We want a life-size posable right hand wearing a chunky sci-fi armour wristband, sold as one set. It's for art schools and costume shops: students draw from the hand, and customers fiddle with it on the counter all day. It should stand on its own fingertips with the band on, and hold any pose you leave it in, with no batteries. The fingers need to lie side by side, fan out and close to a fist, the palm should cup a little, and the wrist should bend at least 50 degrees both ways. Keep it under 240 mm from fingertip to wrist end, and under 350 g with the band.

The wrist end has to fit our display stand and hold the hand out level there. The stand needs a centre socket 19.5 mm at the mouth and 13 mm deep, with eight 4 mm sockets, 8 mm deep, evenly spaced on a 27.5 mm circle. All of them close by 1 degree a side. The band is our M size, 65 mm through its rigid part. People will try it on, so it has to open and close without tools. It gets two flip-up handles, just for looks, but people will tug them with about 10 N. The shops do their own repairs with hand tools, so any cracked part of the band must be replaceable.

We're planning 5,000 sets a year at a middle price. We're a plastic figure moulder with a small sheet-cutting bench. Two limits: nobody has time to adjust joints one by one, and the band's style will change often, so there's no mould money for it.

## Design

**What the hand has to hold**

The set may weigh 350 g, and I aim for 300 g, or 2.9 N. Standing on the fingertips, I let one finger carry half of that, with the load 60 mm to the side of its knuckle: 1.5 N × 60 mm = 0.09 N m. On the stand, about 0.2 kg of hand hangs level from the wrist, with its centre some 80 mm out: 2 N × 80 mm = 0.16 N m. Those two figures size the joints.

**1. Tight pins hold the pose.** A wire skeleton would be simple, but it bends anywhere, and constant posing tires it. Clamp screws could be set exactly, but 24 joints in 5,000 hands make 120,000 settings a year, and nobody has time for them. So every joint turns on a moulded pin that is 0.09 mm larger than its holes, or 0.11 mm at the wrist.

I assume a settled pressure of 10 MPa and a friction of 0.2. A 4 mm pin then holds 0.2 × 10 × π × 4²/2 = 50 N mm for each millimetre gripped.
- The large and medium finger joints grip 3.5 mm: 0.18 N m.
- The knuckles grip 3.9 mm: 0.20 N m.
- The little finger's two outer joints grip 3 mm: 0.15 N m.
- The wrist bends on a 6 mm pin that grips 3.9 mm: 0.44 N m.

**2. Each finger joint is a ball in three slices.** A plain ball and socket would let the finger twist. Here a fork forms the outer slices and a tongue the middle one, so the joint only bends. Balls of 14, 12 and 10 mm suit the thickness of the fingers. Square-sided pegs fix the hinge's direction in the finger segments. The pegs are cemented with 0.05 mm a side, because moulded flats scatter too much for a reliable press fit.

**3. The segments' rims are the stops.** At the middle joints the palm-side bevels are 43 and 56 degrees, which gives 99 degrees of bend. The backs are almost square, so the finger stops near straight. The fingers' end joints lean on both sides and also bend 33 degrees backward.

**4. Knuckles bend and spread on two crossed pins.** The tongue becomes a link with an upright eye 9.5 mm behind the bending axis. A spur behind the eye meets the stops. The four spread pins stand 17.7, 16.7 and 15.7 mm apart across the palm, close to the fingers' widths. Their axes are parallel, so the fingers can lie together and curl side by side.

**5. The palm is a core with four strips.** A one-piece palm has fewer parts but can't cup. The index and middle strips are pegged and cemented to the core. The ring and little strips turn on headed 5 mm pins, by 10 and 16 degrees. A waist under each head shortens the grip in the eye, so the eye turns while the pin stays fast in its blind hole. The thumb's base swings 55 degrees round the palm's edge and spreads 24 degrees.

**6. The wrist fits between the stand and the hand.** It bends 60 degrees each way and tilts 15. The tilt pin lies 25.5 mm from the end face, which leaves 3.6 mm between the floor of the 13 mm stand socket and the pocket for the link. The stub ends 41.5 mm behind the wrist joint. Straight length is 41.5 + 64.3 + 9.5 + 39.6 + 26 + 28.1 = 209 mm.

**7. The hand uses three plastics.** PVC makes the skin pieces, and they are cored from their joints and seams to save mass. ABS makes the forks, tongues, links and wrist, whose holes must keep their size. Acetal makes the pins, since it slides well on ABS. The cupping pins and those of the thumb's base turn in PVC, so their grip needs its own test.

**8. The band is two equal halves of flat and curved sheet.** A closed ring of 65 mm won't pass over a large adult hand. Moulded halves would need new tools at each change of style, so I cut 2 mm acrylic. Two half rings, a wall and an armour plate make each half, and the rear half is the front one turned over. Bent cold to a 47 mm radius, the wall would carry 3,200 MPa × 1/47 = 68 MPa, about acrylic's strength. It is therefore bent hot.

The halves fold on 16 mm webbing, which needs no hinge knuckles in thin sheet. A side-release buckle closes the other split. More webbing runs across the inside as a cushion.

**9. Rubber loops hold the handles.** Each handle is two acrylic frames riveted together. Its bar is 5.2 mm across the corners in a 4.6 mm loop, so the rubber drags and the handle stays where it is put. If one tail of the loop takes the whole 10 N beside its rivet hole, it sees 10/(3.8 × 1) = 2.6 MPa.

**Making it**

- Hand: 39 different mouldings. Forks, tongues and pins come in shared sizes, so 54 joint pieces and pins need only 15 shapes.
- Segments part along their widest line. Drafts are 1 degree in the joints' slots and the stand's sockets, and 3 degrees in most coring pockets.
- 4 mm pins and their moulded holes each keep ±0.036 mm; the larger ones keep ±0.04 mm. The moulds are fitted to the middle of the band at try-out.
- Pins are sorted into four sizes, about 0.02 mm apart, and each batch of pieces that they go into is gauged for its largest hole. A joint gets pins at least 0.07 mm larger than the largest hole in its batches. Even a 4.036 mm hole finds one, since the 4 mm pins reach 4.126 mm.
- Three holes lie askew to their moulds and are drilled and reamed in jigs: the thumb's swing hole in the core, and the two for the little strip's cupping pin.
- Band: laser-cut acrylic, with the walls and armour plates bent hot. The loops are laser-cut EPDM.
- Bought: 12 cable ties, 8 nylon push rivets, polypropylene webbing and the buckle.
- There are no cables or hoses.

**Putting it together**

1. For the fingers and thumb, put each tongue or link in its fork and press in the pin. This pin and all later ones are of the size picked for their batches.
2. Build each digit from root to tip. Put cement into the sockets, so that the pegs wipe it away from the balls. Let it set before moving a joint.
3. Slide the finger links into their strips and pin them from the palm side.
4. Pin the little strip to the ring strip, and the ring strip to the middle one.
5. Cement the cover plate on the thumb's web, and the thumb into its shell. Pin the web into the shell, then to the core.
6. Cement the index and middle strips to the core.
7. Pin the wrist link into the end plate, cement the stub over it, pin on the wrist fork, and cement the fork into the core.
8. Rivet the handle frames in pairs. Lay the armour plates on the walls, wrap the loops round the handles' bars, and rivet the loops to the walls. Thread the straps through the buckle and the walls, lay in the cushions, and rivet webbing, walls and armour together. Seat the half rings and draw their ties tight.

For repairs, three ties free a half ring. An armour plate needs its two rivets and the handle loop's rivet cut and replaced. A wall needs the same three and its six ties, and a handle frame its own rivet and the loop's.

**Check against the brief**

| Target | Verdict |
|---|---|
| Under 240 mm | Met: 209 mm |
| Under 350 g | About 300 g estimated; to be weighed |
| Stands on its fingertips | Met by calculation at the loosest matched fit: 0.15 × 0.07/0.09 = 0.12 N m against 0.09 at 300 g, or 0.10 at 350 g. If it sags in the test, the joints that slip need a longer grip. Middle fits hold 0.15 to 0.20 N m in the fingers. Pressure and friction are assumed; to be tested |
| Level on the stand | Met by calculation at the loosest matched fit: 0.44 × 0.07/0.11 = 0.28 N m against 0.16. The middle fit holds 0.44; to be tested |
| Holds any pose | Shown only for the two cases above. Stances with the load more than 60 mm from a knuckle must still be worked out |
| Side by side, fan, fist | The stops allow it: 90 degrees or more at the finger knuckles, 99 and 69 beyond. Contact in a full fist is to be tested |
| Palm cups | Met: up to 10 degrees at the ring strip and 16 at the little one, which folds less when both do |
| Wrist 50 degrees | Met with the band off: 60 each way. To be tested with it on |
| Stand sockets | Met as drawn: 19.5 mm and 13 mm deep, and eight of 4 mm, 8 mm deep, on a 27.5 mm circle, with 1 degree of draft a side |
| 65 mm band, opens without tools | Met: the half rings leave a 65 mm bore, and the side-release buckle opens by hand; comfort over the cushions is to be tested on real wrists |
| Handles, 10 N | To be tested |
| Band repairs | Met with cutters, new ties and new rivets |
| 5,000 a year, middle price | Not costed; 39 mouldings are a heavy tooling bill, so the cost of a set, with its share of the moulds, must be worked out before release |

The main weakness is the scatter of the grip. Taken at random, a 4 mm pin would be between 0.02 and 0.16 mm tight, and the loosest wouldn't hold a standing finger: 0.15 × 0.02/0.09 = 0.03 N m against 0.09. The loosest wrist would hold 0.44 × 0.03/0.11 = 0.12 N m against 0.16. So pins are sorted by size and matched to gauged batches of holes, and every joint is at least 0.07 mm tight: 0.15 × 0.07/0.09 = 0.12 N m in the fingers, and 0.44 × 0.07/0.11 = 0.28 N m at the wrist. That costs gauging time and a stock of pin sizes, and some small pins will be left over, but no joint is adjusted. A small 4 mm hole can still get a pin 0.16 mm too large, and a small 6 mm hole at the wrist one 0.19 mm too large. Either may crack in time, so the lasting strain round them must be worked out before the moulds are ordered. The fingers' small margin rests on my assumed pressure and friction, so the stance must be tried with pins only 0.07 mm tight. Grip also eases with wear, and nothing can be tightened, so how long it lasts on a shop counter has to be tested. Cemented pegs and blind pins mean that a worn hand is replaced, not repaired. The fingertip stance is narrow too: I estimate that it tips at about 11 degrees.

design.py (build123d, millimetres) builds the pieces and their assembly, and ends with product, the parts list, where each made piece names the folder of its shop programs. Its other words: bodies: what moves as one, the first standing still; joins: how the copies of a body hold; joints: a tree, each at 0 in the pose drawn; order: each copy with the way it comes from, and how far; show: about six seconds of the product at work; slings: cloth or cord fast to two bodies; yearly: how many are made in a year; spec: the ratings, loads, sizes and flows of such a product; drives: what moves each axis; tolerances: datums, sizes and fits that matter, by piece. Part 1 of 2:

FILE: design.py
"""Posable right hand on its fingertips, wearing a two-shell acrylic wristband. Unpowered: friction holds every joint."""
from collections import namedtuple
from functools import cache
from math import copysign, cos, degrees, exp, hypot, pi, radians, sin, sqrt, tan

from build123d import *


# ---------------------------------------------------------------- fits
PLAY = 0.25  # round what moves in a moulded socket
STOP_PLAY = 0.03  # at a stop
PIN_GRIP = 0.09  # a pin is so much larger than its holes
GLUE_GAP, WRIST_GLUE_GAP = 0.05, 0.1  # round a peg or tenon that is cemented, and round the larger peg of the wrist
SLICE_PLAY = 0.2  # between the cheeks of a fork and its tongue
RIM_GAP = 0.15  # from a hinge's axis to the rim beside it
LEAD_IN = 0.5
GATE_ROOM, GATE_DIMPLE = 0.4, 3  # left free for the stub of a gate: how deep, and how wide in a socket's floor
DRAFT, POCKET_DRAFT = 1, 3
DRILL_POINT = 0.3  # in diameters
FAR = 60  # reach of a cut that goes right through

# ---------------------------------------------------------------- friction: every joint of the hand turns on a moulded acetal pin that is tight in its eye
Pin = namedtuple("Pin", "d length bore")  # d: of its holes
HINGE_PIN, SMALL_PIN, PIVOT_PIN, WRIST_PIN, HEADED_PIN = Pin(4, 10, 1.6), Pin(4, 8, 1.7), Pin(4, 16, 1.4), Pin(6, 16, 3), Pin(5, 13, 2.4)
PIN_HEAD, PIN_CAP = (8, 1.5), 1.5  # a head's diameter and height; what closes a cored pin
PIN_WAIST = 2, 4.9  # length and diameter under a head: it shortens the eye's grip, so the eye turns and the pin stays fast in its blind hole
SPOT_FACE = 7  # round the end of a finger's pivot pin
HOLE_SPARE = 0.5  # a headed pin's hole runs so far past it
FIT_BANDS = {4: 0.036, 5: 0.04, 6: 0.04}  # plus or minus, on a pin and its moulded holes, by their diameter; the moulds are fitted to the middle at try-out
WRIST_PIN_BIAS = 0.02  # its band lies so much higher, since it carries the whole hand on the display stand

# ---------------------------------------------------------------- joint cores: a ball in three slices, a fork round a tongue
# The fork's collar and peg (wide, high, end) and the tongue's tenon (high, end) are square-sided and cemented in; the pin stops on a floor so far from the middle
Core = namedtuple("Core", "ball cheek slice collar peg tenon pin floor")
LARGE = Core(14, 14, 4.5, (10.5, 7, 9.5), (7, 5, 15), (7.5, 11.2), HINGE_PIN, 5)
MEDIUM = Core(12, 12, 4.5, (9, 7, 8.5), (6, 5, 14), (7, 10.3), HINGE_PIN, 4.5)
SMALL = Core(10, 10, 4, (7.5, 5.5, 7.5), (5, 4, 12), (6, 9.6), SMALL_PIN, 3.6)
KNUCKLE = Core(12, 8.4, 5.5, (10, 7, 9), (7, 5, 15), None, HINGE_PIN, 4.5)
WRIST = Core(20, 20, 5.5, (14, 7, 13), (10, 5, 23), None, WRIST_PIN, 8)
TENON_CORNER, COLLAR_WEDGE = 1, 38  # toward the axis a collar narrows at this angle, to stay behind the rims
SLOT_FLOOR = 0.2  # beyond the ball
# A link is a tongue with an upright eye behind it; the eye runs out in a spur, whose flanks meet the stops
Tail = namedtuple("Tail", "pivot eye bottom top neck reach pin floor")
TAILS = {KNUCKLE: Tail(9.5, 4.2, -3.5, 5.5, 6, 6.6, PIVOT_PIN, 9), WRIST: Tail(16, 5.5, -4.5, 4.5, 8, 8.6, WRIST_PIN, 8)}
SPUR_ANGLE, LINK_LEAD = 35, 0.8  # of a flank; the lead-in of the eye in a link's ball

# ---------------------------------------------------------------- rims, in degrees from square: (back, palm side); they meet as the stops
KNUCKLE_RIM, KNUCKLE_BEVEL, THUMB_RIM = 50, 40, 47  # on the palm side
MIDDLE_JOINT_RIMS = (DRAFT, 43), (DRAFT, 56)
END_JOINT_RIMS = (21, 36), (10, 32)
THUMB_END_RIMS = (27, 44), (15, 34)

# ---------------------------------------------------------------- digits: x runs to the tip, z to the back of the hand
# The segments are cored from their joints, and their pads follow a human hand's
# Rows of a segment: x, half width, depth of the pad, height of the back.
Segment = namedtuple("Segment", "length rows")
Tip = namedtuple("Tip", "length rows nail_from nail_width")
Digit = namedtuple("Digit", "cores segments pad bends")  # pad: where the one under the first segment ends, and how proud it stands
DIGITS = {
    "Index": Digit((KNUCKLE, LARGE, MEDIUM), (
        Segment(38.4, [(-1, 8.2, 8.6, 7.2), (7, 8.6, 9.7, 7.7), (18, 8.3, 9.3, 8), (30, 8.2, 8.6, 8.1), (39.4, 8.5, 8.3, 8.3)]),
        Segment(23.5, [(-1, 8.5, 8.3, 8.3), (7, 8.1, 8.2, 7.8), (16, 7.6, 7.8, 7.3), (24.5, 7.5, 7.2, 7.2)]),
        Tip(24.4, [(-1, 7.4, 7.2, 7.3), (5, 7.5, 7.4, 6.7), (11, 7.1, 7, 5.8), (16.5, 6.3, 6, 4.9)], 9.8, 9.2)), (13, 0.4), (-29, 0, 29.5)),
    "Middle": Digit((KNUCKLE, LARGE, MEDIUM), (
        Segment(39.6, [(-1, 8.3, 8.6, 7.2), (7, 8.7, 9.8, 7.7), (18, 8.8, 9.4, 8), (30, 8.7, 8.6, 8.2), (40.6, 8.8, 8.4, 8.4)]),
        Segment(26, [(-1, 8.8, 8.4, 8.4), (8, 8.4, 8.3, 8), (18, 8.1, 7.9, 7.4), (27, 8.1, 7.4, 7.3)]),
        Tip(28.1, [(-1, 8, 7.3, 7.3), (6, 7.9, 7.8, 6.7), (13, 7.6, 7.6, 5.9), (19.5, 6.8, 6.6, 5.1)], 13.4, 10.6)), (14, 0.9), (-31.2, 15.5, 7.5)),
    "Ring": Digit((KNUCKLE, MEDIUM, MEDIUM), (
        Segment(36.3, [(-1, 7.9, 8.4, 7.1), (7, 8.1, 9.6, 7.5), (17, 8.1, 9.4, 7.6), (27, 8, 8.9, 7.6), (37.3, 8, 8.2, 7.8)]),
        Segment(26, [(-1, 8, 8.2, 7.8), (8, 7.5, 7.7, 7.3), (17, 7.1, 7.2, 7.1), (27, 7.2, 7.1, 7.2)]),
        Tip(25.8, [(-1, 7.2, 7.1, 7.3), (5, 7.1, 7.3, 6.6), (11, 6.7, 6.9, 5.6), (17.8, 5.8, 5.8, 4.4)], 11.2, 8.2)), (14.5, 2), (-6.5, 0, 6.6)),
    "Little": Digit((KNUCKLE, SMALL, SMALL), (
        Segment(31.1, [(-1, 7.4, 7.6, 7.2), (6.5, 7.5, 8.4, 7.1), (15, 7.3, 8.2, 6.8), (23.5, 7, 7.4, 6.7), (32.1, 6.8, 6.8, 6.7)]),
        Segment(21.2, [(-1, 6.7, 6.7, 6.6), (7, 6.5, 6.6, 6.4), (14.5, 6.3, 6.4, 6.2), (22.2, 6.3, 6.2, 6.2)]),
        Tip(21.7, [(-1, 6.3, 6.2, 6.3), (4.5, 6.2, 6.3, 5.7), (9.5, 5.9, 6, 5), (14, 5.4, 5.3, 4.3)], 10, 7.2)), (12, 0.9), (36, 5.1, 7.7)),
    "Thumb": Digit((LARGE, MEDIUM), (
        Segment(31, [(-1, 8.8, 9, 8.2), (6.5, 9.3, 9.2, 8.2), (15, 9, 10, 7.3), (24, 8.5, 9.4, 6.9), (32, 7.8, 7.4, 7.2)]),
        Tip(32, [(-1, 8.4, 9, 7.3), (5.5, 9.2, 10.3, 6.5), (13, 8.9, 9.7, 5.6), (21, 7.8, 8, 4.9)], 13, 12)), (11.5, 0.6), (3, -19.9)),
}
FULLNESS = 2.2  # of a finger's section: 2 is an ellipse
RIM_EDGE = 0.3  # the radius on a rim
CORE_WEB, TIP_WALL = 2, 5  # between two cores; ahead of the one in a tip
NAIL_STEP, NAIL_EDGE, NAIL_TAPER = 0.2, 0.8, 5  # how deep a nail lies in its bed; the height of its free edge; degrees by which its sides close
NAIL_FOLD, NAIL_CORNER = (0.6, 0.45), 0.38  # the groove round a nail: width, depth; its root's corners, in nail widths
BUMP_AT, BUMP_PROUD, BUMP_HALF, BUMP_RUN = 3, 1.4, 3.5, (4.2, 5)  # the knuckle that swells from a first segment; it runs out to the root and to the tip
BUMP_LIP, BUMP_NOTCH = -1.1, [(3.6, 9), (2.6, 5.6), (-5, 1.6)]  # it overhangs the link; the x and z of the notch on each side of it
ROOT_RUN, THUMB_ROOT_RUN, ROOT_TUCK, ROOT_WALL = 5, 3.5, 0.5, 1.05  # a root's sides run on round the ball, into the hood, and draw in as far as their wall allows
PAD_FROM, PAD_FULLNESS, PAD_LEAN = 4, 4.2, 10

# ---------------------------------------------------------------- palm: its origin is the wrist joint, y runs to the thumb
# Sections: x, then (y, z) from the hollow of the palm, over the little finger's edge and the three tendons, to the thumb's edge. Palm side
PALM = [
    (-1, [(-5, -13.5), (-14, -11), (-18, -4), (-15.5, 5), (-11, 10.2), (-7, 12.5), (-3.5, 13.4), (0, 13.6), (4, 13.3), (9, 11.5), (14.5, 6), (17, -3), (14, -10.5), (5, -13.5)]),
    (8, [(-7, -16), (-19, -13.5), (-24, -4.5), (-20.5, 5.5), (-14, 11), (-9, 13.2), (-4.5, 14.2), (0, 14.5), (5, 14), (11.5, 12), (18, 7), (21, -3), (17.5, -13), (6, -16)]),
    (20, [(-8, -17), (-23, -16), (-29, -5.5), (-24.5, 5), (-16.5, 9.8), (-10.5, 12.3), (-5.5, 13.3), (0, 14), (6, 13.5), (13.5, 12), (21, 6.5), (23.8, -3), (20, -14), (7, -16.5)]),
    (35, [(-10, -15), (-27, -17), (-33.5, -7), (-28, 2.8), (-19, 7.3), (-12, 10.6), (-6, 11.1), (1.5, 13.3), (8, 12.1), (17.5, 11.6), (24.5, 6), (27.2, -2.5), (23.3, -13.3), (8, -14)]),
    (48, [(-10, -14.5), (-29, -17), (-35.5, -8), (-30, 1.8), (-21.3, 5.6), (-13.5, 9.2), (-6, 9.2), (2.8, 12.6), (10.5, 10.7), (21.5, 10.6), (28, 5.8), (30.6, -1.5), (26.8, -12), (10, -12.5)]),
    (55, [(-10, -14.5), (-29.7, -17), (-37.9, -8), (-32.4, 1.9), (-22.3, 4.6), (-14.5, 8.2), (-6, 8.1), (3.2, 12.3), (11.8, 10), (23.5, 9.8), (32.5, 5), (37, -1), (28.3, -11), (10.7, -12.2)]),
    (62, [(-10, -14.5), (-30.4, -17), (-39.3, -8), (-33.7, 1.8), (-23.3, 3.8), (-15.2, 7.2), (-6, 7.2), (4.3, 12), (13.2, 9.3), (25, 9.3), (34, 5), (37.9, -2), (30.5, -11.5), (11.4, -11.8)]),
    (70, [(-10, -14.5), (-31, -17), (-39.8, -8), (-34, 1.7), (-24.5, 3), (-15.8, 6.1), (-6, 6.3), (5.6, 11.7), (15.3, 8.5), (26.5, 8.7), (35.3, 4.8), (38.3, -3), (32.5, -12.5), (12, -11.5)]),
    (83, [(-10, -13.5), (-31, -16), (-39.5, -8), (-33.5, 1), (-25, 2), (-15.8, 5.1), (-6, 5.6), (6.6, 11.3), (18, 7.9), (29, 8.1), (36.5, 4.2), (39.5, -3.5), (33, -12), (12, -11)]),
]
TENDONS, TENDON_FLANK, TENDON_RISE = (5, 7, 9), 0.5, (20, 40)  # which points are crests; how hollow their flanks are; where they rise from the wrist
CORE_FACE = 29  # where the strips begin
SEAM, KNUCKLE_ROLL = 0.5, 3
# Seams from the thumb's side: a point on the back of the hand, heading, lean.
SEAMS = [((55, 11.5, 10), 14, -3), ((55, -6.2, 10), 0, KNUCKLE_ROLL), ((52, -21.8, 6), -9.5, 18)]
# Knuckles: the point that a finger spreads about, its heading in the pose, its spread from the hand's axis, stop to stop, and the heading at which its link goes in.
# The points lie further apart than the fingers are wide and their axes are parallel, so the fingers lie side by side and curl to a fist
Knuckle = namedtuple("Knuckle", "pivot heading spread entry")
KNUCKLES = {
    "Index": Knuckle((61.6, 23.1, -3.8), 22, (-4, 24), 0),
    "Middle": Knuckle((64.3, 5.4, -0.9), 4.5, (-10, 12), 0),
    "Ring": Knuckle((64.2, -11.3, -6.2), -25, (-27, 4), 0),
    "Little": Knuckle((57.3, -27, -7.9), -41.7, (-44, 2), -9.5),
}
# The notched edge of each strip's hood, toward the thumb.
HOODS = {
    "Index": [(77.5, 20.2), (75.1, 21), (72.6, 23.1), (71.2, 23.6), (69.7, 26.8), (69.2, 30.2), (69.9, 31.2), (70.6, 34.5), (71.8, 36.8)],
    "Middle": [(77.8, -3.2), (75.8, 0.5), (74.7, 1.4), (74, 4.7), (74.2, 8.7), (75.3, 10), (76.9, 15.5)],
    "Ring": [(72.2, -23), (70.7, -20.7), (69.9, -20.2), (69.6, -17.5), (70, -14.5), (70.7, -12.7), (72.4, -11.6), (74.5, -7.5)],
    "Little": [(55.2, -38), (57.2, -35), (58.7, -32.1), (60.3, -29.9), (63, -28.2), (68.8, -26.3), (69.8, -24.5)],
}
HOOD_WALL = 1.1  # at the least
HOOD_ROOM = [(-5.6, 6.2), (-4, 8.3), (-2, 9.9), (1, 11.4), (12, 16)]  # under a hood: ahead of the ball, and above it
HOOD_SIDE, HOOD_SKIRTS = 9.1, (1.5, 1.5, 1.5, -0.5)  # the room's half width at the edges of the hand, and how far each hood reaches below the ball
PEG, PEG_LENGTH, PEG_TAPER = 5, 10, 0.15  # from a strip into the core
PEGS = {"Index": [(8.5, 7.3), (16.5, 2.5)], "Middle": [(0, 8.5), (0, -9.5)]}  # y, z in the core's face
CUPS = {"Ring": (36.5, 3), "Little": (47, -3)}  # x and z of the pin
HEEL_SLOPE = 9  # behind a cupping strip; it meets the core when the palm is cupped
HEEL_STOP = (-14, -11.2), 3.5, 4.5, 19  # a rib in the core's pockets, on whose end the little strip's heel lands: y and z, width, height, depth
CUP_GAP, CUP_PAD, CUP_WALL = 0.3, 11, 5  # behind a cupping strip; the round face that it turns on, which keeps the seam open; the wall under the pin's head
# Pockets that core the strips from a seam: the middle of the floor, its length and height
STRIP_POCKETS = {
    "Index": [((42, 21.5, -1), 19, 12), ((48, 26, -1.5), 9, 10), ((53, 16.5, -1), 11, 14), ((50, 23, 4.5), 12, 2.5)],
    "Middle": [((43.8, -1, -0.7), 23.6, 17), ((54.5, -1, -8), 9, 2.5)],
    "Ring": [((48, -14, -2.5), 13, 16), ((38.5, -14, -6.5), 12, 9), ((55, -14, 3), 11, 2.5)],
    "Little": [((36.8, -29.3, -6), 7.5, 11), ((43.5, -31, -10.8), 8, 2.6)],
}
FLARE_POCKET = (55, 31.6, -1.5), 2.8, 6  # from under the index finger's hood
# and the core from its face: the middle of the floor, its width and height
CORE_POCKETS = [((5.5, -15.2, -2), 6, 9), ((11, -16, -3), 9, 13), ((17, -19.5, -5), 11, 11), ((10.5, -9.5, -9.5), 8, 4), ((10.5, -8.5, 6.5), 6, 3), ((11, 6.4, -11), 2.2, 4), ((7.5, 10, -0.8), 2.4, 3.4), ((10.5, 18.5, -3.5), 2.2, 2.2)]
PEG_CORING = [10, 8, 10, 10]  # the pegs' holes run on to these x

# ---------------------------------------------------------------- thumb base: x runs along its swing axis, y out to the thumb
THUMB_AXIS = (20.5, 15, -8), 10, 0, -31  # place, heading, pitch, roll in the palm
THUMB_SWING, THUMB_SPREAD = (-35, 20), (-8.5, 15.5)
THUMB_EDGE = 10.4  # web and shell keep so far from that axis, and the palm's edge lies inside it
LUG_RADIUS, LUG_FROM, LUG_WIDTH, LUG_NECK = 5, -1.5, 6.5, 6
SPREAD_PIVOT, HUB, HUB_HEADING = (-8, 16), Tail(0, 4.2, -4.5, 4.5, 0, 6.6, PIVOT_PIN, 7), 15  # the web's eye, and the way of its spur
HUB_LEAD = 2.2  # its long lead-ins leave a short bearing, so the thumb spreads as lightly as a finger bends
# Rows of the web: x, y from and to, z from and to. Its plate is crowned as the web is, and stands proud of it.
WEB = [(-7, 12.8, 18, -3.8, 3), (0, 10, 16.4, -4, 3), (9, 9.5, 15.1, -4, 3), (16, 9.5, 14.9, -4, 3), (28, 9.9, 18.8, -4, 2.9), (32, 10.6, 20.4, -3.8, 2.6), (34.6, 11.6, 21.3, -2.9, 1.9), (35.8, 13.2, 20.8, -1.2, 0.8)]
WEB_PLATE = [(10, 10.3), (33.3, 10.9), (32.4, 14.2), (31.3, 16.8), (30, 18.9), (17, 14.9), (10, 14.9)]
WEB_FULLNESS, WEB_PLATE_RISE, WEB_PLATE_FOOT = 3, 1.3, 1.8
WEB_STUDS, WEB_STUD = [(20, 12.9), (28, 14.3)], (2, 2.4)  # diameter and length
SHELL_HEADING, SHELL_FULLNESS = 33, 2.7
# Rows of the shell from the spread pivot: x, y from and to, z from and to.
SHELL = [(-10.5, -4, 2.5, -3, 3), (-7.5, -8.5, 6.2, -8, 5.9), (0, -13, 9.2, -11, 8.5), (12, -20.5, 11.5, -10.7, 10.5), (26, -21.5, 12.2, -10.7, 11.3), (41, -21, 10.5, -8.5, 8.5)]
SHELL_RIM = [(38, -24), (37.8, -17), (36.3, -11.5), (33.2, -5.4), (28.8, 0), (26.5, 3), (25, 6.5), (25, 9.5), (25.5, 10.5), (25.5, 16)]
SCOOP = [(-24, 9.6), (-9.5, 20.4), (-5.2, 20.8), (-2, 28.5), (2.5, 29), (6.3, 24), (6.8, 18.2), (15.5, 18.8), (27, 24.6), (40, 31), (40, -5), (-24, -5)]  # the shell's slot for the web
THUMB_KNUCKLE, THUMB_DROP = ((15.7, 32.6, 0.5), 73.5, 0, -29.2), 16.8  # place, heading, pitch and roll of the tongue; the straight thumb points so far below it
# Rows of the room round the thumb's root, along the tongue: x, y from and to, z from and to
THUMB_ROOM = [(-6, -5.5, 5.5, -5, 5), (-4.5, -9.3, 9.3, -8.3, 8.3), (0, -10, 10, -9.8, 9.4), (12, -12.5, 12.5, -12, 9.8)]
THUMB_BEVEL = 14

# ---------------------------------------------------------------- wrist stub: x runs to the wrist joint
STUB_LENGTH, STUB_ROLL = 41.5, 7
STUB = [(-STUB_LENGTH, -25.3, 23.3, -19, 19), (-31, -25.3, 23.4, -18.8, 18.8), (-21, -26, 23.5, -18.3, 18.3), (-13, -27.3, 23.5, -17.5, 17.5), (-6, -25, 22.5, -16.5, 16), (1, -20, 19, -15, 14.5)]
STUB_ROOM = [(-42, -23.5, 21.5, -17.2, 17.2), (-31, -23.3, 21.3, -17, 17), (-21, -23.1, 21.1, -16.3, 16.3), (-13, -22.9, 20.9, -15.4, 15.4), (-6, -22.3, 20, -14.3, 13.9), (1, -18, 17, -13, 12.5)]
STUB_WALL, STUB_CORNER = 2.2, 1.2  # at the wrist, and the radius inside it
WRIST_RIM, WRIST_TILT, WRIST_SIDE_RELIEF = 30, 15, 14
PLATE_THICK, PLATE_INSET, PLATE_GAP = 2, 1.2, 0.25
STAND_BORE, STAND_CIRCLE, STAND_HOLE, STAND_HOLES = 19.5, 27.5, 4, 8  # for the display stand
STAND_BORE_DEPTH, STAND_HOLE_DEPTH, STAND_WALL, BOSS_WALL = 13, 8, 2, 1.1
YOKE, YOKE_CORNER, YOKE_END = (17.4, 16.6), 3.5, -10.8  # behind the bore's floor, it carries the wrist link
PANEL_AT, PANEL, PANEL_BORDER, PANEL_RIB, PANEL_DEPTH = -29.5, (12.8, 28.6), 1.1, 0.8, 0.5

# ---------------------------------------------------------------- band: z is its axis; the front shell lies at -y, the fold at +x
# Places round a shell are arcs from its middle, on the middle of the sheet, counted toward the fold.
# The lower half rings and their ties repeat the upper ones
SHEET = 2
BORE, BAND_OUTSIDE, BAND_WIDTH, SPLIT = 65, 96, 35, 0.4
WALL_OUT = BAND_OUTSIDE / 2
WALL_IN, WALL_MID, TOP = WALL_OUT - SHEET, WALL_OUT - SHEET / 2, BAND_WIDTH / 2
WALL_END = WALL_MID * pi / 2 - 0.2
MIDDLE_TAB, END_TAB, TAB_PLAY = 13.4, 10, 1.2
RING_CORNER = 2
TIE_ARCS, TIE_RADIUS, TIE_HEIGHT = (-68, 0, 68), 41.5, 12.5
TIE_HOLE, TIE_DIP = (3, 2), 1
TIE_STRAP, TIE_HEAD = (2.5, 1), (4.6, 3.8)
WEBBING_WIDTH, WEBBING_THICK = 16, 1.2
WEBBING_SLOTS, WEBBING_SLOT = (-46.5, 64), (3, WEBBING_WIDTH + 1)
WEBBING_SEAT, WEBBING_END, WEBBING_TURNS = WALL_IN - 0.4, 6, (15, 7)  # it lies flat under a rivet, and ends so far from it, or turns at the buckle and at the fold
ARMOUR_IN = WALL_OUT + 0.05
ARMOUR_MID, ARMOUR_OUT = ARMOUR_IN + SHEET / 2, ARMOUR_IN + SHEET
ARMOUR_SPAN, ARMOUR_WIDTH = (-46, 64.8), 27
ARMOUR_CORNER = [(0, 4), (2.2, 1.7), (6.5, 1.7), (8.5, 0)]  # in from the end and from the edge
ARMOUR_NOTCH = 10.5, 6.5, 2.2  # round the middle tie: mouth, floor, depth
VENT, VENT_FIRST, VENT_PITCH, VENT_ROW, VENTS = (12.4, 2.4), (-16.5, 5.9), 7.2, 45, 3
RIVET_HEAD, RIVET_TAIL = (6.4, 1.6), (5, 3.4)
RIVET_HOLE, RIVET_SHANK = 3.2, 3
BUCKLE_RIVET, FOLD_RIVET, HANDLE_ANGLE, LOOP_RIVET_Z = -48.5, 70, 37, -8.5  # degrees round the shell; a height
WINDOW = [(16, 2.5), (16, 7.5), (13.5, 9.8), (8.5, 9.8), (7, 10.8)]  # one half, behind the handle
WINDOW_SILL, LOOP_RIVET_ROOM = 0.8, 6.6
HANDLE_AXIS = 52.8, 5.8  # radius and height
HANDLE_OUTLINE = [(15.6, 1.7), (18.3, -0.8), (18.3, -6.3), (16.4, -9.3), (16.4, -11.2), (11.8, -18.7), (6.5, -19.8), (4.3, -20.8)]  # one half
HANDLE_OPENING = [(13.3, -1.7), (13.3, -4.7), (7.2, -12.6), (5.3, -13.8)]
HANDLE_RIVET = -17.2
LOOP_THICK, LOOP_BORE, LOOP_WIDTH, LOOP_SLOPE = 1, 4.6, 26, 18  # it pinches the bar's corners; its upper leg slopes to the wall
LOOP_EYE = (LOOP_BORE + LOOP_THICK) / 2
LOOP_TAIL_WIDTH, LOOP_TAIL_END, LOOP_BEND, LOOP_SLOT = 7, -12.5, 1, 2.1
CUSHIONS = [(-8, -25), (18, -21.5)], [(-12, -23), (18, -19)]  # the webbing's way past the wrist, in front and behind
BUCKLE_AT, BUCKLE_HEADING = (-52, -8.3), 97  # the mouth of the socket
# Rows of the buckle, which curves round the band: x from that mouth, y from and to, half width
BUCKLE_PLUG = [(-13.4, -2.9, -0.9, 8.6), (-12.6, -3.7, 0.1, 9.6), (-10, -4, 1.3, 10.2), (-5, -3.7, 2.5, 10.4), (-0.2, -3.3, 3.2, 10.4)]
BUCKLE_SOCKET = [(0, -3.3, 3.3, 10.4), (7.5, -3, 3.5, 10.4), (15, -3.2, 3.2, 10.5), (22, -3.8, 2.3, 10.6), (28, -4.9, 0.8, 10.5), (31.5, -5.4, -0.8, 9.9), (32.8, -4.8, -2.4, 8.8)]
BUCKLE_FULLNESS, BUCKLE_BAR, PLUG_BAR, SOCKET_BAR = 4.5, 4, (-9.8, -1.7), (29, -2.5)
BUCKLE_MOUTH, FINGER_NOTCH = 7, [(7, 7.8), (12, 7), (20, 10.6)]  # the notch's arc, which begins at the catch
PRONG_LENGTH, PRONG, PRONG_OUT, PRONG_CATCH, BUCKLE_TRAVEL = 17, (1.4, 3.4), 8, 1.4, 24  # a prong's width and thickness

# ---------------------------------------------------------------- the pose
PALM_POSE = (30.5, -35.5, 98), -139.7, 45.2, -20.5  # place, heading, pitch, roll
WRIST_BEND = -38.5
BAND_POSE = (32, -35.4, 103.5), -25.9, 12.8, -5.1
FOLD_OPEN, FOLD_RANGE = 1.2, 167  # it opens until the fold rivets' tails meet
HANDLE_SWINGS = 30, 178  # front, rear

# ---------------------------------------------------------------- ranges from straight, stop to stop
WRIST_RANGE, HANDLE_RANGE = (-60, 60), (9, 192)
CUP_RANGES = {"Ring": (-1, 10), "Little": (-1, 16)}
KNUCKLE_RANGES = {"Index": (-30, 91), "Middle": (-33, 90), "Ring": (-35, 91), "Little": (-35, 91)}
BEND_RANGES = {**{name: [knuckle, (-3, 99), (-33, 69)] for name, knuckle in KNUCKLE_RANGES.items()}, "Thumb": [(-22, 61), (-44, 78)]}


# ================================================================ frames
def frame(at=(0, 0, 0), heading=0, pitch=0, roll=0):
    return Pos(*at) * Rot(Z=heading) * Rot(Y=pitch) * Rot(X=roll)


def turned(pivot, angle):
    """A turn about z through a point."""
    return Pos(*pivot) * Rot(Z=angle) * Pos(*pivot).inverse()


def round_band(angle, radius=0.0, z=0.0):
    """On a shell, so many degrees from its middle: x along the shell, y along the bore, z outward."""
    return Rot(Z=angle) * Pos(0, -radius, z) * Rot(X=90)


def point(place, *at):
    return tuple(round(v, 3) for v in (place * Pos(*at)).position)


def way(place, *along):
    return tuple(round(v, 5) for v in (place * Pos(*along)).position - place.position)


BACKWARD, OVER = Rot(Z=180), Rot(X=180)
ALONG_X, ALONG_Y = Rot(Y=90), Rot(X=-90)  # lay z along x or y
SEAM_FRAMES = [frame(at, heading, 0, lean) for at, heading, lean in SEAMS]
THUMB_BASE, THUMB_TONGUE = frame(*THUMB_AXIS), frame(*THUMB_KNUCKLE)
THUMB_KNUCKLE_FRAME = THUMB_TONGUE * Rot(Y=THUMB_DROP)
SHELL_FRAME, SCOOP_FRAME = frame(SPREAD_PIVOT, SHELL_HEADING), frame(SPREAD_PIVOT, THUMB_KNUCKLE[1])
HEEL = Plane(Pos(CORE_FACE + CUP_GAP, 0, CUPS["Ring"][1]) * Rot(Y=-HEEL_SLOPE) * Plane.YZ.location)
TILT_FRAME = Pos(-TAILS[WRIST].pivot)
FOLD_AXIS = (WALL_OUT + WEBBING_THICK / 2, 0, 0)
REAR = turned(FOLD_AXIS, -FOLD_OPEN) * Rot(X=180)  # the rear shell is the front one turned over


def spread_frame(name, heading):
    """On the axis that a finger spreads about, level with its ball."""
    return frame(KNUCKLES[name].pivot, roll=KNUCKLE_ROLL) * Rot(Z=heading)


def knuckle_frame(name, heading):
    return spread_frame(name, heading) * Pos(TAILS[KNUCKLE].pivot)


def cup_frame(name):
    """Where a cupping pin crosses the middle of its seam; z points to the thumb."""
    x, z = CUPS[name]
    seam = SEAM_FRAMES[list(KNUCKLES).index(name) - 1]
    (x0, y0, z0), (nx, ny, nz) = seam.position, way(seam, 0, 1, 0)
    return Location((x, y0 - (nx * (x - x0) + nz * (z - z0)) / ny, z), seam.orientation) * ALONG_Y


def pin_floor(place, tail):
    """Where the pin through an eye stops; z points back along it, to the palm side."""
    return place * Pos(Z=tail.floor) * OVER


# The faces that the headed pins go into; z points to the head.
CUP_FACES = {name: cup_frame(name) * Pos(Z=-SEAM / 2) for name in CUPS}
SWING_FACE = Pos(LUG_FROM) * ALONG_X
CARRIES = {"Middle": "Ring", "Ring": "Little"}

# Holes for the headed pins; each runs along the z of its place.
Bore = namedtuple("Bore", "place d depth")
CUP_HOLES = {name: Bore(face * OVER, HEADED_PIN.d, HEADED_PIN.length - CUP_WALL - SEAM + HOLE_SPARE) for name, face in CUP_FACES.items()}
CUP_EYES = {carrier: Bore(CUP_FACES[name], HEADED_PIN.d, SEAM + CUP_WALL + 2 * HOLE_SPARE) for carrier, name in CARRIES.items()}
CORED, DRILLED = {"Middle": [CUP_EYES["Middle"]], "Ring": [CUP_HOLES["Ring"]]}, {"Ring": [CUP_EYES["Ring"]], "Little": [CUP_HOLES["Little"]]}  # the little finger's seam lies askew in both moulds
SWING_HOLE = Bore(THUMB_BASE * SWING_FACE * OVER, HEADED_PIN.d, HEADED_PIN.length - LUG_WIDTH + HOLE_SPARE)


# ================================================================ features, each added to the part being built
def eased(rows, count=16):
    """Rows at even steps, on curves that pass through the given ones without overshooting: a loft through uneven sections bulges."""
    steps = [hypot(b[0] - a[0], max(abs(v - u) for u, v in zip(a[1:], b[1:]))) for a, b in zip(rows, rows[1:])]
    rates = [[(v - u) / h for u, v in zip(a, b)] for a, b, h in zip(rows, rows[1:], steps)]
    slopes = [rates[0], *([2 * p * q / (p + q) if p * q > 0 else 0 for p, q in zip(a, b)] for a, b in zip(rates, rates[1:])), rates[-1]]
    for i in range(count):
        s, k = i * sum(steps) / (count - 1), 0
        while k < len(steps) - 1 and s > steps[k]:
            s, k = s - steps[k], k + 1
        t, h = s / steps[k], steps[k]
        yield [(1 + 2 * t) * (1 - t) ** 2 * a + t * (1 - t) ** 2 * h * p + t * t * (3 - 2 * t) * b + t * t * (t - 1) * h * q for a, b, p, q in zip(rows[k], rows[k + 1], slopes[k], slopes[k + 1])]


def oval(x, y0, y1, z0, z1, fullness=2.0, count=16, swell=lambda x, y: 0):
    """A section across x, begun on the palm side. It is widest at z = 0, where its mould parts."""
    bulge = lambda v: copysign(abs(v) ** (2 / fullness), v)
    points = [((y0 + y1 + (y1 - y0) * bulge(sin(t))) / 2, bulge(cos(t))) for t in (2 * pi * k / count for k in range(count))]
    return section(x, [(y, z0 * down if down > 0 else -(z1 + swell(x, y)) * down) for y, down in points])


def section(x, points):
    return Face(Wire([Edge.make_spline([Vector(x, y, z) for y, z in points], periodic=True, parameters=list(range(len(points) + 1)))]))


def box(x, y, wide, high):
    return [(x - wide / 2, y - high / 2), (x + wide / 2, y - high / 2), (x + wide / 2, y + high / 2), (x - wide / 2, y + high / 2)]


def fan(radius, start, end):
    return [(0, 0), *[(radius * cos(radians(a)), radius * sin(radians(a))) for a in (start, (start + end) / 2, end)]]


def prism(place, outline, z0, z1, mode=Mode.SUBTRACT):
    with BuildSketch(Plane(place).offset(z0)) as sketch:
        Polygon(*outline, align=None)
    extrude(sketch.sketch, z1 - z0, dir=Plane(place).z_dir, mode=mode)


def spun(place, profile, mode=Mode.SUBTRACT):
    """Revolves (radius, z) about the z of the place."""
    with BuildSketch(Plane(place * Rot(X=90))) as sketch:
        Polygon(*profile, align=None)
    revolve(sketch.sketch, Axis(place), mode=mode)


def round_cut(place, d, depth, mode=Mode.SUBTRACT):
    with BuildSketch(Plane(place)) as sketch:
        Circle(d / 2)
    extrude(sketch.sketch, depth, mode=mode)


def pin_hole(bore):
    place, d, depth = bore
    r = d / 2
    spun(place, [(0, -0.3), (r + LEAD_IN, -0.3), (r + LEAD_IN, 0), (r, LEAD_IN), (r, depth), (0, depth + DRILL_POINT * d)])


def eye(place, d, length, lead=LEAD_IN):
    """Right through, with a lead-in so long at each end."""
    r = d / 2
    spun(place, [(0, -1), (r + LEAD_IN, -1), (r + LEAD_IN, 0), (r, lead), (r, length - lead), (r + LEAD_IN, length), (r + LEAD_IN, length + 1), (0, length + 1)])


def pocket(floor, wide, high, depth, grown=0.0, draft=POCKET_DRAFT, mode=Mode.SUBTRACT):
    """Opens from its floor along the z of the place."""
    with BuildSketch(Plane(floor).offset(-grown)) as sketch:
        RectangleRounded(wide + 2 * grown, high + 2 * grown, min(0.35 * min(wide, high), 2.5) + grown)
    extrude(sketch.sketch, depth + grown, taper=-draft, mode=mode)


def rim(place, back, palm, mode=Mode.SUBTRACT):
    """Cuts off what lies behind a joint, and bevels the rim above and below its axis."""
    edge = [(RIM_GAP + 25 * tan(radians(back)), 25), (RIM_GAP, 0), (RIM_GAP + 25 * tan(radians(palm)), -25)]
    prism(place * Rot(X=90), [(-25, 25), *edge, (-25, -25)], -FAR, FAR, mode)


def drafted_slot(place, z0, z1):
    """Keeps what lies between two heights; they open by the draft along the x of the place."""
    rise = FAR * tan(radians(DRAFT))
    prism(place * Rot(X=90), [(-FAR, z0 + rise), (FAR, z0 - rise), (FAR, z1 + rise), (-FAR, z1 - rise)], -FAR, FAR, Mode.INTERSECT)


def tenon(place, wide, high, end, gap=0.0, mode=Mode.ADD):
    with BuildSketch(Plane(place * Plane.YZ.location)) as sketch:
        RectangleRounded(wide + 2 * gap, high + 2 * gap, TENON_CORNER + gap)
    extrude(sketch.sketch, end, mode=mode)


def ball_seat(place, core, grown, mode):
    with Locations(place * ALONG_X):
        Sphere(core.ball / 2 + PLAY + grown, mode=mode)


def fork_seat(place, core, depth=0, grown=0.0, mode=Mode.SUBTRACT):
    """The collar's end stops on the step. Past the peg the socket runs on to the depth, to core the piece."""
    wide, high, end = core.peg
    ball_seat(place, core, grown, mode)
    tenon(place, *core.collar[:2], core.collar[2] + grown, SLICE_PLAY / 2 + grown, mode)
    tenon(place, wide, high, end + LEAD_IN + grown, (WRIST_GLUE_GAP if core == WRIST else GLUE_GAP) + grown, mode)
    if depth > end + 2 * LEAD_IN:
        with BuildSketch(Plane(place * Plane.YZ.offset(end).location)) as sketch:
            RectangleRounded(wide - LEAD_IN + 2 * grown, high - LEAD_IN + 2 * grown, 1.5 * TENON_CORNER)
        extrude(sketch.sketch, depth - end + grown, taper=POCKET_DRAFT, mode=mode)


def tongue_seat(place, core, grown=0.0, mode=Mode.SUBTRACT):
    """The tenon stops on its floor."""
    high, end = core.tenon
    ball_seat(place, core, grown, mode)
    tenon(place, core.slice, high, end + grown, GLUE_GAP + grown, mode)
    round_cut(place * ALONG_X, GATE_DIMPLE + 2 * grown, end + GATE_ROOM + grown, mode)


def spurred_eye(place, tail, taper=0):
    """Its spur points along -x; its ends have draft both ways from the middle."""
    r, lean = tail.eye, radians(SPUR_ANGLE)
    fall = r * tan(radians(DRAFT))
    with BuildPart() as hub:
        with BuildSketch(Plane(place)):
            Polygon((0, 0), (-r * sin(lean), r * cos(lean)), (-r / sin(lean), 0), (-r * sin(lean), -r * cos(lean)), align=None)
            Circle(tail.reach, mode=Mode.INTERSECT)
            Circle(r)
        extrude(amount=2 * r, both=True, taper=taper)
        prism(place * Plane.YZ.location, [(0, tail.top), (-2 * r, tail.top - 2 * fall), (-2 * r, tail.bottom + 2 * fall), (0, tail.bottom), (2 * r, tail.bottom + 2 * fall), (2 * r, tail.top - 2 * fall)], -FAR, FAR, Mode.INTERSECT)
    add(hub.part)


def tail_pocket(place, tail, swing):
    """An eye swings about the z of the place, and goes in along its x; the pocket's rear flanks are the stops."""
    room, lean = tail.eye + PLAY, SPUR_ANGLE + degrees((PLAY - STOP_PLAY) / sqrt(tail.reach**2 - tail.eye**2))
    with BuildPart() as slot:
        with BuildSketch(Plane(place).offset(-FAR / 2)):
            Rectangle(tail.reach + PLAY, 2 * room, align=(Align.MAX, Align.CENTER))
            for side, angle in ((1, swing[0] + lean), (-1, swing[1] - lean)):
                with Locations(Rot(Z=angle) * Pos(0, side * (room - FAR / 2))):
                    Rectangle(2 * FAR, FAR, mode=Mode.INTERSECT)
            Circle(room)
            for angle in swing:
                Rectangle(tail.pivot, 2 * room, angle, align=(Align.MIN, Align.CENTER))
        extrude(amount=FAR)
        drafted_slot(place, tail.bottom - SLICE_PLAY, tail.top + SLICE_PLAY)
    add(slot.part, mode=Mode.SUBTRACT)


# ================================================================ joint cores: the ball's centre is the origin, the pin lies along y, the tenon along x
def fork(core):
    with BuildPart() as part:
        tenon(Pos(), *core.collar)
        chamfer(part.faces().sort_by(Axis.X)[-1].edges(), LEAD_IN)
        prism(Rot(X=90), fan(FAR, -COLLAR_WEDGE, COLLAR_WEDGE), -FAR, FAR, Mode.INTERSECT)
        tenon(Pos(core.ball / 2), *core.peg[:2], core.peg[2] - core.ball / 2)
        chamfer(part.faces().sort_by(Axis.X)[-1].edges(), LEAD_IN)
        with BuildPart():  # the cheeks
            Sphere(core.ball / 2, rotation=(90, 0, 0))
            if core.cheek < core.ball:
                Cylinder(core.cheek / 2, FAR, rotation=(90, 0, 0), mode=Mode.INTERSECT)
        with BuildSketch():
            with Locations((core.ball / 2 + SLOT_FLOOR, 0)):
                Rectangle(FAR, core.slice + SLICE_PLAY, align=(Align.MAX, Align.CENTER))
        extrude(amount=core.ball, both=True, taper=-DRAFT, mode=Mode.SUBTRACT)
        round_cut(Pos(Y=core.floor) * OVER * ALONG_Y, core.pin.d, FAR)
    return part.part


def ball_slice(core):
    with BuildPart() as disc:
        Sphere(core.ball / 2, rotation=(90, 0, 0))
        Box(FAR, core.slice, FAR, mode=Mode.INTERSECT)
    add(disc.part)


def slice_eye(core):
    eye(Pos(Y=-core.slice / 2) * ALONG_Y, core.pin.d, core.slice, LINK_LEAD if core in TAILS else LEAD_IN)


def tongue(core):
    with BuildPart() as part:
        tenon(Pos(), core.slice, *core.tenon)
        chamfer(part.faces().sort_by(Axis.X)[-1].edges(), LEAD_IN)
        ball_slice(core)
        slice_eye(core)
    return part.part


def link(core):
    tail = TAILS[core]
    with BuildPart() as part:
        ball_slice(core)
        split(bisect_by=Plane.YZ.offset(GATE_ROOM - core.ball / 2))
        tenon(Pos(), core.slice, tail.neck, tail.pivot)
        spurred_eye(Pos(tail.pivot) * BACKWARD, tail)
        slice_eye(core)
        eye(Pos(tail.pivot, 0, tail.bottom), tail.pin.d, tail.top - tail.bottom)
    return part.part


def pin(size, head=None):
    """Its tip is the origin, and it stands along z. It is cored from the tip, and gives a little in its eye."""
    r, top = (size.d + PIN_GRIP) / 2, size.length + (head[1] if head else 0)
    depth = top - PIN_CAP
    waist, thin = size.length - PIN_WAIST[0], PIN_WAIST[1] / 2
    end = [(r, waist), (thin, waist + LEAD_IN), (thin, size.length), (head[0] / 2, size.length), (head[0] / 2, top - 0.3), (head[0] / 2 - 0.3, top)] if head else [(r, top - LEAD_IN), (r - LEAD_IN, top)]
    with BuildPart() as part:
        spun(Pos(), [(0, 0), (r - LEAD_IN, 0), (r, LEAD_IN), *end, (0, top)], Mode.ADD)
        spun(Pos(), [(0, 0), (size.bore / 2 + depth * tan(radians(DRAFT)), 0), (size.bore / 2, depth), (0, depth)])
    return part.part


def make_large_fork(): return fork(LARGE)
def make_medium_fork(): return fork(MEDIUM)
def make_small_fork(): return fork(SMALL)
def make_knuckle_fork(): return fork(KNUCKLE)
def make_wrist_fork(): return fork(WRIST)
def make_large_tongue(): return tongue(LARGE)
def make_medium_tongue(): return tongue(MEDIUM)
def make_small_tongue(): return tongue(SMALL)
def make_knuckle_link(): return link(KNUCKLE)
def make_wrist_link(): return link(WRIST)
def make_hinge_pin(): return pin(HINGE_PIN)
def make_small_pin(): return pin(SMALL_PIN)
def make_pivot_pin(): return pin(PIVOT_PIN)
def make_wrist_pin(): return pin(WRIST_PIN)
def make_headed_pin(): return pin(HEADED_PIN, PIN_HEAD)


# ================================================================ finger and thumb segments: the origin is the joint nearer the palm
def skin(rows, **more):
    return [oval(x, -half, half, -pad, back, FULLNESS, **more) for x, half, pad, back in rows]


def bump(x, y):
    return BUMP_PROUD * exp(-((x - BUMP_AT) / BUMP_RUN[x > BUMP_AT]) ** 2 - (y / BUMP_HALF) ** 4)


def domed(tip, sunk=0.0):
    """A tip's rows with its rounded end, so far under the skin."""
    *rows, (x, *sizes) = [(x, *(s - sunk for s in sizes)) for x, *sizes in tip.rows]
    first, *_ = angles = [radians(a) for a in (18, 32, 46, 60, 72, 84)]  # round an ellipse that carries on the taper
    along = lambda a: (sin(a) - sin(first)) / (1 - sin(first))
    return eased(rows + [(x + (tip.length - sunk - x) * along(a), *(s * (cos(a) / cos(first)) ** 0.9 for s in sizes)) for a in angles], 20)


def round_rim(part, place):
    """Rounds the outer edge of the two faces that were cut at a joint."""
    faces = part.faces().filter_by(GeomType.PLANE).sort_by_distance(place.position)[:2]
    fillet([edge for face in faces for edge in face.edges().filter_by(GeomType.LINE, reverse=True)], RIM_EDGE)


def seats(digit, k, grown=0.0, mode=Mode.SUBTRACT, ends=(0, 1)):
    """The sockets of a digit's segment k, at its near and its far end."""
    cores, segments, *_ = DIGITS[digit]
    length, thumb = segments[k].length, digit == "Thumb"
    if k == len(segments) - 1:
        return fork_seat(Pos(), cores[k], length - TIP_WALL, grown, mode)
    for end in ends:
        place, core = Pos(length) * BACKWARD if end else Pos(), cores[k + end]
        if k or thumb and end:
            tongue_seat(place, core, grown, mode)
        else:
            fork_seat(place, core, length - CORE_WEB - cores[1].tenon[1] if thumb else (length - CORE_WEB) / 2, grown, mode)


def first_segment(digit):
    cores, (segment, *_), (pad_end, pad_proud), _ = DIGITS[digit]
    far, thumb = Pos(segment.length) * BACKWARD, digit == "Thumb"
    run, bevel = (THUMB_ROOT_RUN, THUMB_RIM) if thumb else (ROOT_RUN, KNUCKLE_RIM)
    (_, root_half, root_pad, root_back), (_, half, pad, _), *_ = segment.rows
    lift = (cores[0].ball - KNUCKLE.ball) / 2
    with BuildPart() as part:
        loft(skin(eased([(-ROOT_RUN - 1, max(root_half - ROOT_TUCK, cores[0].ball / 2 + PLAY + ROOT_WALL), root_pad - ROOT_TUCK, root_back), *segment.rows], 18), count=32, swell=bump))
        rim(far, *(THUMB_END_RIMS if thumb else MIDDLE_JOINT_RIMS)[0])
        round_rim(part, far)
        with BuildPart():  # the pad
            loft([oval(x, 0.5 - half, half - 0.5, -pad - pad_proud, 1, PAD_FULLNESS) for x in (PAD_FROM, pad_end + 3)])
            split(bisect_by=Plane(Pos(pad_end, 0, -pad) * Rot(Y=PAD_LEAN) * ALONG_X), keep=Keep.BOTTOM)
        with BuildSketch(Plane.XZ):  # the palm side of the root
            Polygon((-25, 25), (-run, 25), (-run, 0), (RIM_GAP, 0), (RIM_GAP + 25 * tan(radians(bevel)), -25), (-25, -25), align=None)
            Circle(run, mode=Mode.SUBTRACT)
        extrude(amount=FAR, both=True, mode=Mode.SUBTRACT)
        with BuildPart(mode=Mode.SUBTRACT):  # the notches beside the bump
            (x0, z0), *_, (_, z1) = notch = [(x - lift, z + lift) for x, z in BUMP_NOTCH]
            prism(Rot(X=90), [(x0, 25), *notch, (-25, z1 - 10), (-25, 25)], -FAR, FAR, Mode.ADD)
            with BuildSketch():
                with Locations((BUMP_LIP + FAR / 2, 0)):
                    SlotOverall(FAR, 2 * BUMP_HALF)
            extrude(amount=FAR, mode=Mode.SUBTRACT)
        seats(digit, 0)
        round_cut(BACKWARD * ALONG_X, cores[0].ball + 2 * PLAY, FAR)  # the ball's way in
    return part.part


def middle_segment(digit):
    _, (_, segment, _), *_ = DIGITS[digit]
    with BuildPart() as part:
        loft(skin(segment.rows))
        for place, angles in ((Pos(), MIDDLE_JOINT_RIMS[1]), (Pos(segment.length) * BACKWARD, END_JOINT_RIMS[0])):
            rim(place, *angles)
            round_rim(part, place)
        seats(digit, 1)
    return part.part


def nail(tip, grown, mode):
    """A block with the outline of a nail, so much wider."""
    half, length = tip.nail_width / 2 + grown, tip.length - tip.nail_from + 2
    closing = length * tan(radians(NAIL_TAPER))
    with BuildSketch(Plane(Pos(tip.nail_from - grown, 0, NAIL_EDGE))) as sketch:
        Polygon((0, -half - closing / 4), (length, closing * 3 / 4 - half), (length, half - closing * 3 / 4), (0, half + closing / 4), align=None)
        fillet(sketch.vertices().group_by(Axis.X)[0], NAIL_CORNER * tip.nail_width + grown)
    extrude(sketch.sketch, FAR / 6, mode=mode)

def tip_segment(digit):
    _, (*before, tip), *_ = DIGITS[digit]
    groove, deep = NAIL_FOLD
    with BuildPart() as part:
        loft(skin(domed(tip)))
        rim(Pos(), *(THUMB_END_RIMS if digit == "Thumb" else END_JOINT_RIMS)[1])
        round_rim(part, Pos())
        with BuildPart(mode=Mode.SUBTRACT):  # the fold round the nail
            nail(tip, groove, Mode.ADD)
            nail(tip, 0, Mode.SUBTRACT)
            loft(skin(domed(tip, deep)), mode=Mode.SUBTRACT)
        with BuildPart(mode=Mode.SUBTRACT):  # the nail's face
            nail(tip, groove / 2, Mode.ADD)
            loft(skin(domed(tip, NAIL_STEP)), mode=Mode.SUBTRACT)
        seats(digit, len(before))
    return part.part


def make_index_proximal(): return first_segment("Index")
def make_index_medial(): return middle_segment("Index")
def make_index_tip(): return tip_segment("Index")
def make_middle_proximal(): return first_segment("Middle")
def make_middle_medial(): return middle_segment("Middle")
def make_middle_tip(): return tip_segment("Middle")
def make_ring_proximal(): return first_segment("Ring")
def make_ring_medial(): return middle_segment("Ring")
def make_ring_tip(): return tip_segment("Ring")
def make_little_proximal(): return first_segment("Little")
def make_little_medial(): return middle_segment("Little")
def make_little_tip(): return tip_segment("Little")
def make_thumb_proximal(): return first_segment("Thumb")
def make_thumb_tip(): return tip_segment("Thumb")


# ================================================================ palm
def sunk(points, depth):
    """A section's points, so far under its outline."""
    ways = [(Vector(*b) - Vector(*a)).normalized() for a, b in zip([points[-1], *points], [*points[1:], points[0]])]
    return [(y + depth * w.Y, z - depth * w.X) for (y, z), w in zip(points, ways)]


def with_tendons(x, points):
    """A section with a point between each two of its own; those beside a crest lie lower."""
    hollow = TENDON_FLANK * min(max((x - TENDON_RISE[0]) / (TENDON_RISE[1] - TENDON_RISE[0]), 0), 1)
    finer = []
    for k, here in enumerate(points):
        a, b, c, d = (Vector(*points[(k + step) % len(points)]) for step in (-1, 0, 1, 2))
        between = ((b + c) * 9 - a - d) / 16
        finer += [here, (between.X, between.Y - hollow * (k in TENDONS or k + 1 in TENDONS))]
    return finer


@cache
def palm_body(depth=0.0):
    """Core and strips are cut from it."""
    rows = eased([(x, *sum(sunk(with_tendons(x, points), depth), ())) for x, points in PALM], 20)
    with BuildPart() as part:
        loft([section(x, list(zip(rest[::2], rest[1::2]))) for x, *rest in rows])
    return part.part


def core_hollows(grown=0.0, mode=Mode.SUBTRACT):
    """All that opens to the core's face: the pockets, the pegs' holes, and the notch for the thumb's lug, whose sides are its stops."""
    for at, wide, high in CORE_POCKETS:
        pocket(Pos(*at) * Plane.YZ.location, wide, high, CORE_FACE, grown, mode=mode)
    for at, floor in zip(sum(PEGS.values(), []), PEG_CORING):
        r, seat = PEG / 2 + GLUE_GAP + grown, CORE_FACE - PEG_LENGTH - LEAD_IN
        spun(Pos(0, *at) * ALONG_X, [(0, floor - grown), (r - LEAD_IN, floor - grown), (r - PEG_TAPER, seat), (r, CORE_FACE - LEAD_IN), (r + 2 * LEAD_IN, CORE_FACE + LEAD_IN), (0, CORE_FACE + LEAD_IN)], mode)
    with BuildSketch(Plane(THUMB_BASE * Plane.YZ.offset(LUG_FROM - grown).location)) as notch:
        Circle(LUG_RADIUS + PLAY + grown)
        Polygon(*fan(FAR, *THUMB_SWING), align=None)
        for angle in THUMB_SWING:
            Rectangle(FAR, 2 * (LUG_RADIUS + PLAY + grown), angle, align=(Align.MIN, Align.CENTER))
    extrude(notch.sketch, CORE_FACE, dir=(1, 0, 0), mode=mode)


def make_palm_core(drilled=True):
    with BuildPart() as part:
        prism(Pos(), box(0, 0, 2 * CORE_FACE, 2 * FAR), -20, 20, Mode.ADD)
        rim(Pos(), WRIST_RIM, WRIST_RIM)
        fork_seat(Pos(), WRIST)
        core_hollows()
        at, *sizes = HEEL_STOP
        pocket(Pos(CORE_FACE, *at) * BACKWARD * Plane.YZ.location, *sizes, draft=DRAFT, mode=Mode.ADD)
        if drilled:
            pin_hole(SWING_HOLE)
        add(palm_body(), mode=Mode.INTERSECT)
    return part.part


def seam_plane(k, offset):
    """So far to the thumb's side of a seam's middle, and facing that way."""
    return Plane(SEAM_FRAMES[k] * ALONG_Y).offset(offset)


def strip_pockets(name, grown=0.0, mode=Mode.SUBTRACT):
    """They open to the thumb's side, the index strip's the other way. A cupping pin's head bears on their floor."""
    k, turn = list(KNUCKLES).index(name), spread_frame(name, KNUCKLES[name].entry).orientation
    with BuildPart() as pockets:
        for at, long, high in STRIP_POCKETS[name]:
            pocket(Location(at, turn) * Rot(X=-90 if k else 90), long, high, FAR / 3, grown, mode=Mode.ADD)
        if name in CARRIES:
            split(bisect_by=seam_plane(k, SEAM / 2 + CUP_WALL - grown))
    add(pockets.part, mode=mode)


def flare_pocket(grown=0.0, mode=Mode.SUBTRACT):
    at, wide, high = FLARE_POCKET
    pocket(Pos(*at) * Plane.YZ.location, wide, high, FAR / 3, grown, DRAFT, mode)


def strip_plan(name):
    """From the core's face to the hood's edge, which stands along the axis that the finger spreads about."""
    hood, start = HOODS[name], CORE_FACE + CUP_GAP * (name in CUPS)
    top = frame((0, 0, KNUCKLES[name].pivot[2] + HOOD_ROOM[2][1]), roll=KNUCKLE_ROLL)
    prism(top, [(start, -FAR), (hood[0][0], -FAR), *hood, (hood[-1][0], FAR), (start, FAR)], -FAR / 2, FAR / 2, Mode.ADD)


def strip(name, drilled=True):
    k, (_, _, spread, entry), tail = list(KNUCKLES).index(name), KNUCKLES[name], TAILS[KNUCKLE]
    headings = spread[0], sum(spread) / 2, spread[1]
    sides = -FAR / 4 if k > 0 else -HOOD_SIDE, FAR / 4 if k < len(SEAMS) else HOOD_SIDE  # the room opens to the seams
    wall = lambda z: (HOOD_ROOM[0][0] + (z - HOOD_ROOM[0][1]) * tan(radians(DRAFT)), z)  # behind the ball
    with BuildPart() as room:
        for angle in headings:
            prism(knuckle_frame(name, angle) * Rot(X=90), [wall(-25), *HOOD_ROOM, (25, HOOD_ROOM[-1][1]), (25, -25)], *sides, Mode.ADD)
        add(palm_body(HOOD_WALL), mode=Mode.INTERSECT)
    with BuildPart() as part:
        strip_plan(name)
        if k > 0:
            split(bisect_by=seam_plane(k - 1, -SEAM / 2), keep=Keep.BOTTOM)
        if k < len(SEAMS):
            split(bisect_by=seam_plane(k, SEAM / 2))
        add(palm_body(), mode=Mode.INTERSECT)
        seams = [seam_plane(i, 0) for i in range(len(SEAMS)) if k - 1 <= i <= k]
        fillet([edge for seam in seams for face in part.faces().filter_by(seam) for edge in face.edges().filter_by(GeomType.BSPLINE)], RIM_EDGE)
        if name in CUPS:
            split(bisect_by=HEEL)
        for angle in headings:  # a hood is open underneath
            prism(knuckle_frame(name, angle) * Rot(X=90), [(FAR, 8), (-RIM_GAP, 0.5), (-RIM_GAP - 25 * tan(radians(KNUCKLE_BEVEL)), -25), (FAR, -25)], -FAR, FAR)
            prism(knuckle_frame(name, angle) * Rot(X=90), [wall(-25), wall(-HOOD_SKIRTS[k]), (25, -HOOD_SKIRTS[k]), (25, -25)], -FAR, FAR)
        add(room.part, mode=Mode.SUBTRACT)
        tail_pocket(spread_frame(name, entry), tail, [angle - entry for angle in spread])
        round_cut(pin_floor(spread_frame(name, 0), tail), tail.pin.d, FAR / 2)
        round_cut(pin_floor(spread_frame(name, 0), tail) * Pos(Z=tail.pin.length), SPOT_FACE, FAR / 4)
        strip_pockets(name)
        if not k:
            flare_pocket()
        for at in PEGS.get(name, []):
            spun(Pos(CORE_FACE, *at) * BACKWARD * ALONG_X, [(0, -1), (PEG / 2, -1), (PEG / 2 - PEG_TAPER, PEG_LENGTH - LEAD_IN), (PEG / 2 - LEAD_IN, PEG_LENGTH), (0, PEG_LENGTH)], Mode.ADD)
        if name in CARRIES:
            spun(CUP_EYES[name].place, [(0, 0), (CUP_PAD / 2 - SEAM, 0), (CUP_PAD / 2 + SEAM, 2 * SEAM), (0, 2 * SEAM)], Mode.ADD)
        for bore in CORED.get(name, []) + DRILLED.get(name, []) * drilled:
            pin_hole(bore)
    return part.part


def make_index_strip(): return strip("Index")
def make_middle_strip(): return strip("Middle")
def make_ring_strip(drilled=True): return strip("Ring", drilled)
def make_little_strip(drilled=True): return strip("Little", drilled)


# ================================================================ thumb base
def web_body(grown=0.0, mode=Mode.ADD):
    loft([oval(x, y0 - grown, y1 + grown, z0 - grown, z1 + grown, WEB_FULLNESS) for x, y0, y1, z0, z1 in eased(WEB, 22)], mode=mode)


def palm_edge(grown=0.0, mode=Mode.SUBTRACT):
    """The web hugs it; it opens by the draft both ways from the lug."""
    r, middle, rise = THUMB_EDGE + grown, LUG_FROM + LUG_WIDTH / 2, FAR * tan(radians(DRAFT))
    spun(Pos(middle) * Rot(X=180) * ALONG_X, [(0, -FAR), (r + rise, -FAR), (r, 0), (r + rise, FAR), (0, FAR)], mode)


def make_thumb_web():
    with BuildPart() as part:
        web_body()
        palm_edge()
        spurred_eye(frame(SPREAD_PIVOT, HUB_HEADING), HUB, DRAFT)
        with BuildSketch(Plane.YZ.offset(LUG_FROM)):
            Circle(LUG_RADIUS)
            Polygon((0, LUG_RADIUS), (0, -LUG_RADIUS), (7, -LUG_RADIUS), (9, -LUG_NECK / 2), (14, 1 - LUG_NECK / 2), (14, LUG_NECK / 2 - 1), (9, LUG_NECK / 2), (7, LUG_RADIUS), align=None)
        extrude(amount=LUG_WIDTH)
        eye(SWING_FACE, HEADED_PIN.d, LUG_WIDTH)
        eye(Pos(*SPREAD_PIVOT, HUB.bottom), HUB.pin.d, HUB.top - HUB.bottom, HUB_LEAD)
        with BuildSketch(Plane.XY.offset(WEB_PLATE_FOOT)):  # the plate's seat
            with Locations((0, 0), (-GATE_ROOM, 0)):
                Polygon(*WEB_PLATE, align=None)
            offset(amount=PLAY, kind=Kind.INTERSECTION)
        extrude(amount=FAR, mode=Mode.SUBTRACT)
        for at in WEB_STUDS:
            round_cut(Pos(*at, WEB_PLATE_FOOT - WEB_STUD[1] - LEAD_IN), WEB_STUD[0] + 2 * GLUE_GAP, FAR)
    return part.part


def make_web_plate():
    d, length = WEB_STUD
    with BuildPart() as part:
        web_body(WEB_PLATE_RISE)
        prism(Pos(), WEB_PLATE, WEB_PLATE_FOOT, FAR, Mode.INTERSECT)
        for at in WEB_STUDS:
            spun(Pos(*at, WEB_PLATE_FOOT - length), [(0, 0), (d / 2 - RIM_EDGE, 0), (d / 2, RIM_EDGE), (d / 2, length + LEAD_IN), (0, length + LEAD_IN)], Mode.ADD)
    return part.part
